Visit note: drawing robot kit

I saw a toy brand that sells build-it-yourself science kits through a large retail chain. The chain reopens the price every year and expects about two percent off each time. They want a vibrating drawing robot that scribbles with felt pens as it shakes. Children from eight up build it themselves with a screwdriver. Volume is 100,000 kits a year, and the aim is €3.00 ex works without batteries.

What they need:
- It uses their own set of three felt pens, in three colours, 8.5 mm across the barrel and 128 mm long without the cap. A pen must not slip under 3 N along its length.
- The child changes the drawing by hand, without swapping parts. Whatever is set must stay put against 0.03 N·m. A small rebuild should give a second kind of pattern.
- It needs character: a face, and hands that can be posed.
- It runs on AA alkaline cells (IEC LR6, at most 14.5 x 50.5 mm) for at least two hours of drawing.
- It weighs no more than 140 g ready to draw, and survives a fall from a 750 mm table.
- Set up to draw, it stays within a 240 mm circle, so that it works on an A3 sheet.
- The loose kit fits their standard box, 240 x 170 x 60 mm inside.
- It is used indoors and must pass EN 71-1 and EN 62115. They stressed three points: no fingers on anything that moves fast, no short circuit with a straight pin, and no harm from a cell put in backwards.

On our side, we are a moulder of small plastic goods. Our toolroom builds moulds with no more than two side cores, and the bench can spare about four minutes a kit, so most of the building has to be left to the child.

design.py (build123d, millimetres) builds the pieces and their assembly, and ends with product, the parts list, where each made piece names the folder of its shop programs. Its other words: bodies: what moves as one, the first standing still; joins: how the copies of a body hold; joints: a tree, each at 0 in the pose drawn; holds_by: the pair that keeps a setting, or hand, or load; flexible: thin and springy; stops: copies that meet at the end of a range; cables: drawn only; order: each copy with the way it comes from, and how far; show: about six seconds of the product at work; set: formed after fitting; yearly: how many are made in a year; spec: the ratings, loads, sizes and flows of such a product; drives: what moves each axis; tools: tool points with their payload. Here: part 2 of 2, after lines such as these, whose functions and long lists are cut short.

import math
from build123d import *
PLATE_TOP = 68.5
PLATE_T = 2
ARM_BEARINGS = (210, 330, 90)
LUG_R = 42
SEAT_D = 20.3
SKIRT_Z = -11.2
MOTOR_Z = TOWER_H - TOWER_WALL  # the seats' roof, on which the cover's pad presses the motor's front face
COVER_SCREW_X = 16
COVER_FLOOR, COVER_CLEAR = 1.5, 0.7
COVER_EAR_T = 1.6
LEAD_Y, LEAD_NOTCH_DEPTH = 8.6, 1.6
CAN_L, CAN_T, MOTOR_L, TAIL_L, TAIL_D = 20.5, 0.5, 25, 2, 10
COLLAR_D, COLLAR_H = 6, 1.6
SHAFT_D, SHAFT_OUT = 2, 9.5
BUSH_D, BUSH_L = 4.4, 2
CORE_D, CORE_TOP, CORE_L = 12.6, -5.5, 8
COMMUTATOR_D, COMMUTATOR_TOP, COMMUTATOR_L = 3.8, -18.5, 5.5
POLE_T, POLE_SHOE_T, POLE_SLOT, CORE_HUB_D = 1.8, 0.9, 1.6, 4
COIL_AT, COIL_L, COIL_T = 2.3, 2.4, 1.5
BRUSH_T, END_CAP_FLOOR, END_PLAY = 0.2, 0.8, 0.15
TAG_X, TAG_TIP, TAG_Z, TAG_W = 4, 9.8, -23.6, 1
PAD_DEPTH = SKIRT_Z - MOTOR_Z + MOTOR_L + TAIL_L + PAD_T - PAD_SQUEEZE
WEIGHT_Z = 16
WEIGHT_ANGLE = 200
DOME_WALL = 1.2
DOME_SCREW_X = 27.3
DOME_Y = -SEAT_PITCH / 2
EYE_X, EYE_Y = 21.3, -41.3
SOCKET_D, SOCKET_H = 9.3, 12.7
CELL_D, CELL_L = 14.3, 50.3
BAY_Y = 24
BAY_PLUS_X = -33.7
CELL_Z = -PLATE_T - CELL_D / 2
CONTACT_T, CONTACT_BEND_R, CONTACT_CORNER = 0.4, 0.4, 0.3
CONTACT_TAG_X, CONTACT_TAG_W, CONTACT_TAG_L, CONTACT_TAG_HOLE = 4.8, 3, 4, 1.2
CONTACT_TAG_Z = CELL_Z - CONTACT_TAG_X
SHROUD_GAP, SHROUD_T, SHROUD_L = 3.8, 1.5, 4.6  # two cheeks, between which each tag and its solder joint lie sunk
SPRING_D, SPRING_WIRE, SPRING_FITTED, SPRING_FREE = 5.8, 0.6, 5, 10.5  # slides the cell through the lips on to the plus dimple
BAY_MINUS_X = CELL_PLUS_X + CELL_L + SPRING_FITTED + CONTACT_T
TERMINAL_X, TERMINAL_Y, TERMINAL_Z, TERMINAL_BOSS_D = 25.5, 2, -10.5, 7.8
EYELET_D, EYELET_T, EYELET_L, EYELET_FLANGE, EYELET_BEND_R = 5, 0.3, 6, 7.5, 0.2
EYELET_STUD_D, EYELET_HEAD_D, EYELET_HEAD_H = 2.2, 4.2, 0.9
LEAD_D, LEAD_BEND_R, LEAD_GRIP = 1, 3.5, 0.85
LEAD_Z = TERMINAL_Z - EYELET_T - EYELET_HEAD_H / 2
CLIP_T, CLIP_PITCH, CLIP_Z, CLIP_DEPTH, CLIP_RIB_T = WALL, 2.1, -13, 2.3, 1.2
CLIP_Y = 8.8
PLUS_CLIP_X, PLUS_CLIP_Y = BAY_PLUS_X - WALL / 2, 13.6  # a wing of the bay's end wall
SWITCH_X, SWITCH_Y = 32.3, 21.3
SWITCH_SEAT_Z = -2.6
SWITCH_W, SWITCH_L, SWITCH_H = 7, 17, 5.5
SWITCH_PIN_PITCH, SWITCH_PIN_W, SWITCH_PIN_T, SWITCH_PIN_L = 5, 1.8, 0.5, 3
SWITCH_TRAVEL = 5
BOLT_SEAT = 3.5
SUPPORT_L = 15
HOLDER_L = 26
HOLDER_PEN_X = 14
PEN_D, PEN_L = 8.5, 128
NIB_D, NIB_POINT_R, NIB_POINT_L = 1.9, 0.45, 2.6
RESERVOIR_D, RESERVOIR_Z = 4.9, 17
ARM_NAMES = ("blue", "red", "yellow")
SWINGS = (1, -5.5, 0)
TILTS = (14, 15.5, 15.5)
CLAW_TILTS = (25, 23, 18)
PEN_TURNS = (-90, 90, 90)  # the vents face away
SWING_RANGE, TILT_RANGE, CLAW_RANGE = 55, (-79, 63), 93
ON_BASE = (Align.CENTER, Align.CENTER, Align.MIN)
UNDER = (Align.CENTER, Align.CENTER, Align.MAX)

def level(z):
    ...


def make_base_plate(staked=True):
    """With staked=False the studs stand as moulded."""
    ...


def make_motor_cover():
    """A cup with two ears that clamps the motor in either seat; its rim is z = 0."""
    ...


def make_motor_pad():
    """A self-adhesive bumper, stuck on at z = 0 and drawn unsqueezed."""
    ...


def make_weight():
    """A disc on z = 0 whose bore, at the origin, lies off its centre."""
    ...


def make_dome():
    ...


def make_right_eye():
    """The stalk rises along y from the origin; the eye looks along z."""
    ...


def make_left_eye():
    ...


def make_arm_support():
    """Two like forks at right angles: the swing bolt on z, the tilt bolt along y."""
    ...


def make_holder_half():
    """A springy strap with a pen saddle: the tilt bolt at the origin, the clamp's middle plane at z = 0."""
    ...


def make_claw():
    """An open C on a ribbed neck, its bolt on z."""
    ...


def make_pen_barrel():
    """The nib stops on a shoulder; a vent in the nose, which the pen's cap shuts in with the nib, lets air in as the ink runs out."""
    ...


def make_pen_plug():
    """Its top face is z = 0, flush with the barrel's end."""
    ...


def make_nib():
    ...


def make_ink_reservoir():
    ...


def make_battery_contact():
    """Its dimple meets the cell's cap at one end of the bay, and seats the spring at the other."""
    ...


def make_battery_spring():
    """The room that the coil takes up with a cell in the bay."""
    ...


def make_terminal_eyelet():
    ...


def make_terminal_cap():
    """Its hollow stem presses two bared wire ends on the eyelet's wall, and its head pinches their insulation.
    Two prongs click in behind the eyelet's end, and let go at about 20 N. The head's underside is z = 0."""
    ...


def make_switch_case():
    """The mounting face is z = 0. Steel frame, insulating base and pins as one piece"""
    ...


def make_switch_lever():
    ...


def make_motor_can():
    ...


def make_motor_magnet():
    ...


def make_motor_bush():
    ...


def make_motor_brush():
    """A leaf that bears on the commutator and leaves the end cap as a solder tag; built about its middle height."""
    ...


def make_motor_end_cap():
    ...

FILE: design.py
def make_motor_armature():
    """Steel shaft, laminated three-pole core and copper commutator as one piece"""
    with BuildPart() as armature:
        with Locations((0, 0, SHAFT_OUT)):
            Cylinder(SHAFT_D / 2, SHAFT_OUT + MOTOR_L - END_CAP_FLOOR + BUSH_L - END_PLAY, align=UNDER)
        chamfer(edges().sort_by(Axis.Z)[-1], 0.2)
        with BuildSketch(level(CORE_TOP)):
            Circle(CORE_D / 2)
            Circle(CORE_D / 2 - POLE_SHOE_T, mode=Mode.SUBTRACT)
            with PolarLocations(CORE_D / 2, 3, 60):
                Rectangle(4 * POLE_SHOE_T, POLE_SLOT, mode=Mode.SUBTRACT)
            with PolarLocations(0, 3):
                Rectangle((CORE_D - POLE_SHOE_T) / 2, POLE_T, align=(Align.MIN, Align.CENTER))
            Circle(CORE_HUB_D / 2)
        extrude(amount=-CORE_L)
        with Locations((0, 0, COMMUTATOR_TOP)):
            Cylinder(COMMUTATOR_D / 2, COMMUTATOR_L, align=UNDER)
        with Locations((0, 0, COLLAR_H - BUSH_L - END_PLAY)):
            Cylinder(COMMUTATOR_D / 2, 1, align=UNDER)
    return armature.part


def make_motor_coil():
    with BuildPart() as coil:
        with BuildSketch(Plane.YZ.offset(COIL_AT)):
            with Locations((0, CORE_TOP - CORE_L / 2)):
                RectangleRounded(POLE_T + 2 * COIL_T, CORE_L + 2 * COIL_T, COIL_T)
                Rectangle(POLE_T, CORE_L, mode=Mode.SUBTRACT)
        extrude(amount=COIL_L)
    return coil.part


def pan_screw(d, length, head_d, head_h, tip_d, tip_l):
    with BuildPart() as screw:
        with BuildSketch(Plane.XZ):
            with BuildLine():
                Polyline((0, head_h), (0, -length), (tip_d / 2, -length), (d / 2, tip_l - length), (d / 2, 0), (head_d / 2, 0), (head_d / 2, 0.42 * head_h))
                crown = RadiusArc((head_d / 2, 0.42 * head_h), (0.29 * head_d, head_h), -0.33 * head_d)
                Line(crown @ 1, (0, head_h))
            make_face()
        revolve(axis=Axis.Z)
        with BuildSketch(Plane.XZ, Plane.YZ):
            Polygon((-0.33 * head_d, head_h), (-0.1 * head_d, 0.3 * head_h), (0.1 * head_d, 0.3 * head_h), (0.33 * head_d, head_h), align=None)
        extrude(amount=0.07 * head_d, both=True, mode=Mode.SUBTRACT)
    return screw.part


def make_bolt():
    """ISO 7045 M3 x 10."""
    return pan_screw(3, 10, 5.6, 2.4, 2.3, 0.36)


def make_screw():
    """Pan head tapping screw 2.3 x 8."""
    return pan_screw(2.3, 8, 4.4, 1.9, 0.5, 1.84)


def make_nut():
    """ISO 4032 M3."""
    with BuildPart() as nut:
        with BuildSketch(Plane.XZ):
            Polygon((1.5, 0), (2.7, 0), (3.3, 0.4), (3.3, 2), (2.7, 2.4), (1.5, 2.4), align=None)
        revolve(axis=Axis.Z)
        with BuildSketch():
            RegularPolygon(2.75, 6, major_radius=False, rotation=30)
        extrude(amount=2.4, mode=Mode.INTERSECT)
    return nut.part


def make_cell():
    """IEC LR6, its negative end on z = 0."""
    with BuildPart() as cell:
        Cylinder(CELL_D / 2, CELL_L - 1.2, align=ON_BASE)
        chamfer(edges().filter_by(GeomType.CIRCLE), 0.4)
        Cylinder(2.55, CELL_L, align=ON_BASE)
    return cell.part


# Places
deck = Pos(0, 0, PLATE_TOP)
motor_at = deck * Pos(0, 0, MOTOR_Z)
switch_at = deck * Pos(SWITCH_X, SWITCH_Y, SWITCH_SEAT_Z)
plus_at = deck * Plane((BAY_PLUS_X, BAY_Y, CELL_Z), x_dir=(0, 0, -1), z_dir=(1, 0, 0)).location
minus_at = deck * Plane((BAY_MINUS_X, BAY_Y, CELL_Z), x_dir=(0, 0, -1), z_dir=(-1, 0, 0)).location
terminals = [deck * Pos(side * TERMINAL_X, TERMINAL_Y, TERMINAL_Z) for side in (-1, 1)]
supports = [deck * Rot(0, 0, bearing) * Pos(LUG_R, 0, -PLATE_T / 2) * Rot(0, 0, swing) for bearing, swing in zip(ARM_BEARINGS, SWINGS)]
holders = [at * Pos(SUPPORT_L, 0, 0) * Rot(0, -tilt, 0) for at, tilt in zip(supports, TILTS)]
claws = [at * Pos(HOLDER_L, 0, 0) * Rot(0, -tilt, 0) for at, tilt in zip(holders, CLAW_TILTS)]
drops = [((at * Pos(HOLDER_PEN_X, 0, 0)).position.Z - NIB_POINT_R) / math.cos(math.radians(tilt)) + NIB_POINT_R for at, tilt in zip(holders, TILTS)]
pens = [at * Pos(HOLDER_PEN_X, 0, -drop) * Rot(0, 0, turn) for at, drop, turn in zip(holders, drops, PEN_TURNS)]
SIDEWAYS = Rot(-90, 0, 0)
pivots = [*supports, *[at * Pos(SUPPORT_L, 0, 0) * SIDEWAYS for at in supports], *[at * Pos(HOLDER_L, 0, 0) * SIDEWAYS for at in holders]]

if __name__ == "__main__":
    support, half, claw, bolt, nut, screw = make_arm_support(), make_holder_half(), make_claw(), make_bolt(), make_nut(), make_screw()
    barrel, plug, nib, reservoir = make_pen_barrel(), make_pen_plug(), make_nib(), make_ink_reservoir()
    contact, eyelet, cap = make_battery_contact(), make_terminal_eyelet(), make_terminal_cap()
    magnet, bush, brush, coil = make_motor_magnet(), make_motor_bush(), make_motor_brush(), make_motor_coil()
    assembly = Compound(children=[
        deck * make_base_plate(),  # Base plate-1
        motor_at * make_motor_can(),  # Motor can-1
        motor_at * make_motor_end_cap(),  # Motor end cap-1
        *[motor_at * Rot(0, 0, turn) * magnet for turn in (0, 180)],  # Motor magnet
        *[motor_at * Pos(0, 0, z) * bush for z in (COLLAR_H, END_CAP_FLOOR - MOTOR_L)],  # Motor bush
        *[motor_at * Pos(0, 0, TAG_Z) * Rot(0, turn, 0) * brush for turn in (180, 0)],  # Motor brush
        motor_at * make_motor_armature(),  # Motor armature-1
        *[motor_at * Rot(0, 0, turn) * coil for turn in (0, 120, 240)],  # Motor coil
        deck * Pos(0, 0, SKIRT_Z) * make_motor_cover(),  # Motor cover-1
        deck * Pos(0, 0, SKIRT_Z - PAD_DEPTH) * Rot(180, 0, 0) * make_motor_pad(),  # Motor pad-1
        *[deck * Pos(side * COVER_SCREW_X, 0, SKIRT_Z - COVER_EAR_T) * Rot(180, 0, 0) * screw for side in (-1, 1)],  # Cover screw
        deck * Pos(0, 0, WEIGHT_Z) * Rot(0, 0, WEIGHT_ANGLE) * make_weight(),  # Weight-1
        deck * Pos(0, DOME_Y, 0) * make_dome(),  # Dome-1
        *[deck * Pos(side * DOME_SCREW_X, DOME_Y, DOME_WALL) * screw for side in (-1, 1)],  # Dome screw
        deck * Pos(-EYE_X, EYE_Y, SOCKET_H) * Rot(90, 0, 0) * make_left_eye(),  # Left eye-1
        deck * Pos(EYE_X, EYE_Y, SOCKET_H) * Rot(90, 0, 0) * make_right_eye(),  # Right eye-1
        switch_at * make_switch_case(),  # Switch case-1
        switch_at * Pos(0, SWITCH_TRAVEL / 2, 0) * make_switch_lever(),  # Switch lever-1
        *[at * contact for at in (plus_at, minus_at)],  # Battery contact
        minus_at * Pos(0, 0, CONTACT_T) * make_battery_spring(),  # Battery spring-1
        minus_at * Pos(0, 0, CONTACT_T + SPRING_FITTED) * make_cell(),  # Cell-1
        *[at * eyelet for at in terminals],  # Terminal eyelet
        *[at * Pos(0, 0, -EYELET_T - EYELET_HEAD_H) * cap for at in terminals],  # Terminal cap
        *[at * support for at in supports],  # Arm support
        *[at * Rot(turn, 0, 0) * half for at in holders for turn in (-90, 90)],  # Holder half
        *[at * SIDEWAYS * claw for at in claws],  # Claw
        *[at * Pos(0, 0, BOLT_SEAT) * bolt for at in pivots],  # Bolt
        *[at * Pos(0, 0, -BOLT_SEAT) * Rot(180, 0, 0) * nut for at in pivots],  # Nut
        pens[0] * barrel,  # Blue pen barrel-1
        pens[1] * barrel,  # Red pen barrel-1
        pens[2] * barrel,  # Yellow pen barrel-1
        pens[0] * Pos(0, 0, PEN_L) * plug,  # Blue pen plug-1
        pens[1] * Pos(0, 0, PEN_L) * plug,  # Red pen plug-1
        pens[2] * Pos(0, 0, PEN_L) * plug,  # Yellow pen plug-1
        pens[0] * nib,  # Blue nib-1
        pens[1] * nib,  # Red nib-1
        pens[2] * nib,  # Yellow nib-1
        *[at * reservoir for at in pens],  # Ink reservoir
    ])


def point(at, x=0, y=0, z=0):
    return [round(v, 4) for v in (at * Pos(x, y, z)).position]


def way(at, x=0, y=0, z=0):
    return [round(v, 6) for v in (at * Pos(x, y, z)).position - at.position]


def moulded(folder, material, finish):
    return {"folder": folder, "material": material, "finish": finish}


def motor_part(material, finish, grams):
    return {"bought": "DC motor 130, 1.5 V 0.8 W", "material": material, "finish": finish, "grams": grams}


def lead(finish, *stations):
    """A 28 AWG lead through (x, y, z, direction) stations, measured from the plate's top face."""
    return {"d": LEAD_D, "finish": finish, "through": [["frame", point(deck, x, y, z), list(heading)] for x, y, z, heading in stations]}


def pen_part(material, finish, grams):
    return {"bought": "felt-tip pen 8.5 x 128, filled, with its cap", "material": material, "finish": finish, "grams": grams}


def into_terminal(side, slot):
    """The last stations of a lead: through the inner (-1) or outer (1) slot of a terminal's clip, and in under the cap."""
    x, ahead = side * (TERMINAL_X + slot * CLIP_PITCH / 2), (0, -1, 0)
    return [(x, CLIP_Y + CLIP_T / 2, LEAD_Z, ahead), (x, CLIP_Y - CLIP_T / 2, LEAD_Z, ahead), (side * (TERMINAL_X + slot * LEAD_D / 2), TERMINAL_Y + EYELET_D / 2, LEAD_Z, ahead)]


def motor_lead(finish, side):
    """From a solder tag out through the cover's slot, with slack to reach the other seat."""
    out = (side, 0, 0)
    return lead(finish, (side * TAG_X, LEAD_Y, MOTOR_LEAD_Z, out), (side * (SEAT_D / 2 + COVER_FLOOR + LEAD_D), LEAD_Y, MOTOR_LEAD_Z, out),
                (side * (TERMINAL_X - CLIP_PITCH / 2 - LEAD_BEND_R), CLIP_Y + CLIP_T / 2 + LEAD_BEND_R, LEAD_Z, out), *into_terminal(side, -1))


YELLOW, BLACK = "#f2b21c plastic", "#202123 plastic"
INKS = {"Blue": "#1f4db5 plastic", "Red": "#cc2229 plastic", "Yellow": "#fbb725 plastic"}
SWITCH = "slide switch SPDT 30 V 2 A"
UP, DOWN = [0, 0, 1], [0, 0, -1]
MOTOR_STATOR = ["Motor can-1", "Motor end cap-1", *[f"Motor {part}-{n}" for part in ("magnet", "bush", "brush") for n in (1, 2)]]
MOTOR_ROTOR = ["Motor armature-1", "Motor coil-1", "Motor coil-2", "Motor coil-3"]
TAG_END_Z = CONTACT_TAG_Z - CONTACT_T - LEAD_D / 2
TAG_REACH = CONTACT_TAG_L - CONTACT_TAG_W / 2
PIN_END_Z = SWITCH_SEAT_Z - SWITCH_H - SWITCH_PIN_L + LEAD_D
MOTOR_LEAD_Z = MOTOR_Z + TAG_Z

arm_bodies, arm_joints, arm_steps, pen_steps = {}, [], [], []
for n, (arm, at, holder, claw_at, pen, drop) in enumerate(zip(ARM_NAMES, supports, holders, claws, pens, drops), 1):
    halves = [f"Holder half-{2 * n - 1}", f"Holder half-{2 * n}"]
    pen_barrel, pen_plug, pen_nib = (f"{arm.title()} {part}-1" for part in ("pen barrel", "pen plug", "nib"))
    swing, tilt, claw_tilt = SWINGS[n - 1], TILTS[n - 1], CLAW_TILTS[n - 1]
    arm_bodies |= {
        f"{arm} support": [f"Arm support-{n}", f"Bolt-{n}", f"Nut-{n}", f"Bolt-{n + 3}", f"Nut-{n + 3}"],
        f"{arm} holder": [*halves, f"Bolt-{n + 6}", f"Nut-{n + 6}"],
        f"{arm} claw": [f"Claw-{n}"],
        f"{arm} pen": [pen_barrel, pen_plug, pen_nib, f"Ink reservoir-{n}"],
    }
    arm_joints += [
        {"name": f"{arm} swing", "type": "hinge", "on": "frame", "moves": f"{arm} support", "at": point(at), "axis": UP, "range": [-SWING_RANGE - swing, SWING_RANGE - swing], "after": {f"{arm} tilt": -tilt}, "lifted": True, "holds_by": [f"Arm support-{n}", "Base plate-1"]},
        {"name": f"{arm} tilt", "type": "hinge", "on": f"{arm} support", "moves": f"{arm} holder", "at": point(holder), "axis": way(at, y=-1), "range": [TILT_RANGE[0] - tilt, TILT_RANGE[1] - tilt], "lifted": True, "holds_by": [halves[0], f"Arm support-{n}"]},
        {"name": f"{arm} claw tilt", "type": "hinge", "on": f"{arm} holder", "moves": f"{arm} claw", "at": point(claw_at), "axis": way(at, y=-1), "range": [-CLAW_RANGE - claw_tilt, CLAW_RANGE - claw_tilt], "holds_by": [f"Claw-{n}", halves[0]]},
        {"name": f"{arm} pen slide", "type": "slide", "on": f"{arm} holder", "moves": f"{arm} pen", "at": point(holder, HOLDER_PEN_X), "axis": way(pen, z=1), "range": [-40, 45], "comes_out": True, "lifted": True, "holds_by": [halves[0], pen_barrel]},
    ]
    arm_steps += [
        {"put": [f"Arm support-{n}"], "from": way(at, x=1), "travel": 25},
        {"put": [f"Nut-{n}"], "from": DOWN, "travel": 20},
        {"put": [f"Bolt-{n}"], "from": UP, "travel": 20},
        {"group": f"{arm} holder", "steps": [{"put": [halves[0]]}, {"put": [halves[1]], "from": way(holder, y=-1), "travel": 10}]},
        {"put": [f"@{arm} holder"], "from": way(holder, x=1), "travel": 45},
        {"put": [f"Nut-{n + 3}"], "from": way(at, y=-1), "travel": 10},
        {"put": [f"Bolt-{n + 3}"], "from": way(at, y=1), "travel": 15},
        {"put": [f"Claw-{n}"], "from": way(claw_at, x=1), "travel": 20},
        {"put": [f"Nut-{n + 6}"], "from": way(at, y=-1), "travel": 10},
        {"put": [f"Bolt-{n + 6}"], "from": way(at, y=1), "travel": 15},
    ]
    pen_steps += [{"put": arm_bodies[f"{arm} pen"], "from": way(pen, z=1), "travel": round(drop + 15)}]

product = {
    "name": "Doodling robot, a vibrating drawing toy",
    "yearly": 100000,
    "pieces": {
        "Base plate": {**moulded("base_plate", "ABS", YELLOW), "set": True},
        "Motor cover": moulded("motor_cover", "ABS", YELLOW),
        "Weight": moulded("weight", "acetal (POM)", "#e0935a plastic"),
        "Dome": moulded("dome", "PC", "clear"),
        "Left eye": moulded("left_eye", "ABS", YELLOW),
        "Right eye": moulded("right_eye", "ABS", YELLOW),
        "Arm support": moulded("arm_support", "ABS", BLACK),
        "Holder half": {**moulded("holder_half", "ABS", BLACK), "flexible": True},  # the strap springs on the pen; its boss is stiff
        "Claw": moulded("claw", "ABS", BLACK),
        "Terminal cap": moulded("terminal_cap", "PP", YELLOW),
        "Battery contact": {"folder": "battery_contact", "material": "brass C260", "finish": "nickel"},
        "Battery spring": {"folder": "battery_spring", "material": "spring steel", "finish": "nickel"},
        **{f"{ink} pen barrel": pen_part("PP", finish, 3) for ink, finish in INKS.items()},
        **{f"{ink} pen plug": pen_part("PP", finish, 0.14) for ink, finish in INKS.items()},
        **{f"{ink} nib": pen_part("PET", finish, 0.04) for ink, finish in INKS.items()},
        "Ink reservoir": pen_part("PET", "white plastic", 1.5),
        "Motor pad": {"bought": "FOOT 8x2", "material": "rubber", "finish": "black rubber"},
        "Motor can": motor_part("steel DC01", "zinc steel", 5.7),
        "Motor end cap": motor_part("PA6", "white plastic", 0.75),
        "Motor magnet": motor_part("ferrite", "dark grey paint", 2.1),
        "Motor bush": motor_part("sintered bronze", "brass", 0.15),
        "Motor brush": motor_part("phosphor bronze", "copper", 0.02),
        "Motor armature": motor_part("steel C45", "steel", 4.6),
        "Motor coil": motor_part("copper", "copper", 0.6),
        "Switch case": {"bought": SWITCH, "material": "steel DC01", "finish": "blackened steel", "grams": 1.3},
        "Switch lever": {"bought": SWITCH, "material": "acetal (POM)", "finish": BLACK, "grams": 0.4},
        "Terminal eyelet": {"bought": "brass eyelet DIN 7340 A 5 x 0.3 x 6", "material": "brass C260", "finish": "brass", "grams": 0.3},
        "Cell": {"bought": "CELL AA", "grams": 23},
        "Bolt": {"bought": "ISO7045 M3x10", "finish": "nickel"},
        "Nut": {"bought": "ISO4032 M3", "finish": "nickel"},
        "Cover screw": {"bought": "TAPPING 2.3x8", "finish": "nickel"},
        "Dome screw": {"bought": "TAPPING 2.3x8", "finish": "nickel"},
    },
    "bodies": {"frame": ["Base plate-1"], "rotor": [*MOTOR_ROTOR, "Weight-1"], "lever": ["Switch lever-1"], **arm_bodies},
    "joins": [
        ["Weight-1", "Motor armature-1", "press"],
        ["Left eye-1", "Base plate-1", "snap"],
        ["Right eye-1", "Base plate-1", "snap"],
        ["Base plate-1", "Switch case-1", "stake"],
        ["Battery spring-1", "Battery contact-2", "solder"],
        ["Cell-1", "Base plate-1", "snap"],  # the bay's springy lips are drawn as moulded, half a millimetre into the cell that they press on
        *[[f"Battery contact-{n}", "Base plate-1", "press"] for n in (1, 2)],
        *[["Base plate-1", f"Terminal eyelet-{n}", "stake"] for n in (1, 2)],
        *[[f"Terminal cap-{n}", f"Terminal eyelet-{n}", "snap"] for n in (1, 2)],
        ["Motor pad-1", "Motor cover-1", "glue"],
    ],
    "joints": [
        {"name": "motor", "type": "hinge", "on": "frame", "moves": "rotor", "at": point(motor_at), "axis": UP},
        {"name": "switch", "type": "slide", "on": "frame", "moves": "lever", "at": point(switch_at), "axis": [0, -1, 0], "range": [0, SWITCH_TRAVEL], "holds_by": ["Switch lever-1", "Switch case-1"]},
        *arm_joints,
    ],
    "stops": [{"joint": "switch", "at": end, "between": ["Switch lever-1", "Switch case-1"]} for end in (0, SWITCH_TRAVEL)],
    "drives": [{"joint": "motor", "by": ["Motor can-1", "Motor armature-1"], "rated": 0.0005, "peak": 0.0023, "speed": 33000, "brake": False}],
    "tools": [{"on": f"{ink} nib-1", "at": point(pen), "payload_kg": 0.005} for ink, pen in zip(INKS, pens)],
    # One rail: 1.5 V from the AA cell, 0.5 A running and 1.5 A stalled, on 28 AWG leads. The motor is its only load.
    # Cell plus - contact - red lead - left terminal - red lead - motor - black lead - right terminal - black lead
    # - switch - black lead - contact - spring - cell minus. The switch is the stop; the kit has no driver, sensor or fuse.
    # The cell's tags lie sunk between cheeks, with the cell between them, so that no straight pin reaches both poles.
    # The leads are soldered to tags and pins, and gripped by the clips and the cover's slots.
    # At the terminals their bared ends run on between cap and eyelet; they are drawn to the eyelet's mouth
    "cables": [
        lead("red plastic", (BAY_PLUS_X - TAG_REACH, BAY_Y, TAG_END_Z, (-1, 0, 0)), (BAY_PLUS_X - SHROUD_L, BAY_Y, TAG_END_Z, (-1, 0, 0)),
             (BAY_PLUS_X - SHROUD_L - LEAD_BEND_R - LEAD_D, (BAY_Y + PLUS_CLIP_Y) / 2, (TAG_END_Z + LEAD_Z) / 2, (0, -1, 0.3)),
             (PLUS_CLIP_X - CLIP_T, PLUS_CLIP_Y, LEAD_Z, (1, 0, 0)), (-TERMINAL_X - CLIP_PITCH / 2 - LEAD_BEND_R, PLUS_CLIP_Y, LEAD_Z, (1, 0, 0)), *into_terminal(-1, 1)),
        motor_lead("red plastic", -1),
        motor_lead("black plastic", 1),
        lead("black plastic", (SWITCH_X - SWITCH_PIN_W / 2, SWITCH_Y - SWITCH_PIN_PITCH, PIN_END_Z, (-1, -0.6, 0)), *into_terminal(1, 1)),
        lead("black plastic", (BAY_MINUS_X + TAG_REACH, BAY_Y, TAG_END_Z, (1, 0, 0)), (BAY_MINUS_X + SHROUD_L, BAY_Y, TAG_END_Z, (1, 0, 0)), (SWITCH_X, SWITCH_Y, PIN_END_Z - LEAD_D, (0.5, -0.6, 1))),
    ],
    # The factory solders the leads to contacts and switch. The builder lays each pair in its clip, bends the bared ends into the eyelet, and pushes in the cap
    "order": [
        {"put": ["Base plate-1"]},
        {"put": ["Switch case-1", "Switch lever-1"], "from": DOWN, "travel": 25},
        {"put": ["Terminal eyelet-1", "Terminal eyelet-2"], "from": DOWN, "travel": 20},
        {"put": ["Battery contact-1"], "from": DOWN, "travel": 20},
        {"group": "spring contact", "steps": [{"put": ["Battery contact-2"]}, {"put": ["Battery spring-1"], "from": [-1, 0, 0], "travel": 10}]},
        {"put": ["@spring contact"], "from": DOWN, "travel": 20},
        {"put": [*MOTOR_STATOR, *MOTOR_ROTOR], "from": DOWN, "travel": 45},
        {"group": "padded cover", "steps": [{"put": ["Motor cover-1"]}, {"put": ["Motor pad-1"], "from": UP, "travel": 10}]},
        {"put": ["@padded cover"], "from": DOWN, "travel": 15},
        {"put": ["Cover screw-1", "Cover screw-2"], "from": DOWN, "travel": 15},
        {"put": ["Weight-1"], "from": UP, "travel": 15},
        *arm_steps,
        {"put": ["Terminal cap-1", "Terminal cap-2"], "from": DOWN, "travel": 20},
        {"put": ["Dome-1"], "from": UP, "travel": 30},
        {"put": ["Dome screw-1", "Dome screw-2"], "from": UP, "travel": 35},
        {"put": ["Left eye-1", "Right eye-1"], "from": UP, "travel": 25},
        {"put": ["Cell-1"], "from": DOWN, "travel": 25},
        *pen_steps,
    ],
    "show": [
        {"move": {f"{arm} {axis}": value for arm in ARM_NAMES for axis, value in (("swing", 20), ("tilt", 12), ("claw tilt", -110), ("pen slide", -7))}, "seconds": 1.5},
        {"move": {f"{arm} {axis}": 0 for arm in ARM_NAMES for axis in ("swing", "tilt", "claw tilt", "pen slide")}, "seconds": 1.3},
        {"move": {"switch": SWITCH_TRAVEL}, "seconds": 0.4},
        {"move": {"motor": 3960}, "seconds": 3, "steady": True},
    ],
    "spec": {"grams": 120, "volts": 1.5, "watts": 0.75, "run_hours": 2, "rpm": 5500, "use": "toy",
             "loads": [{"on": "Blue pen barrel-1", "newtons": 3, "way": way(pens[0], z=1), "at": point(pens[0], z=RESERVOIR_Z)}, {"joint": "blue swing", "newton_metres": 0.03}, {"joint": "blue tilt", "newton_metres": 0.03}]},
}
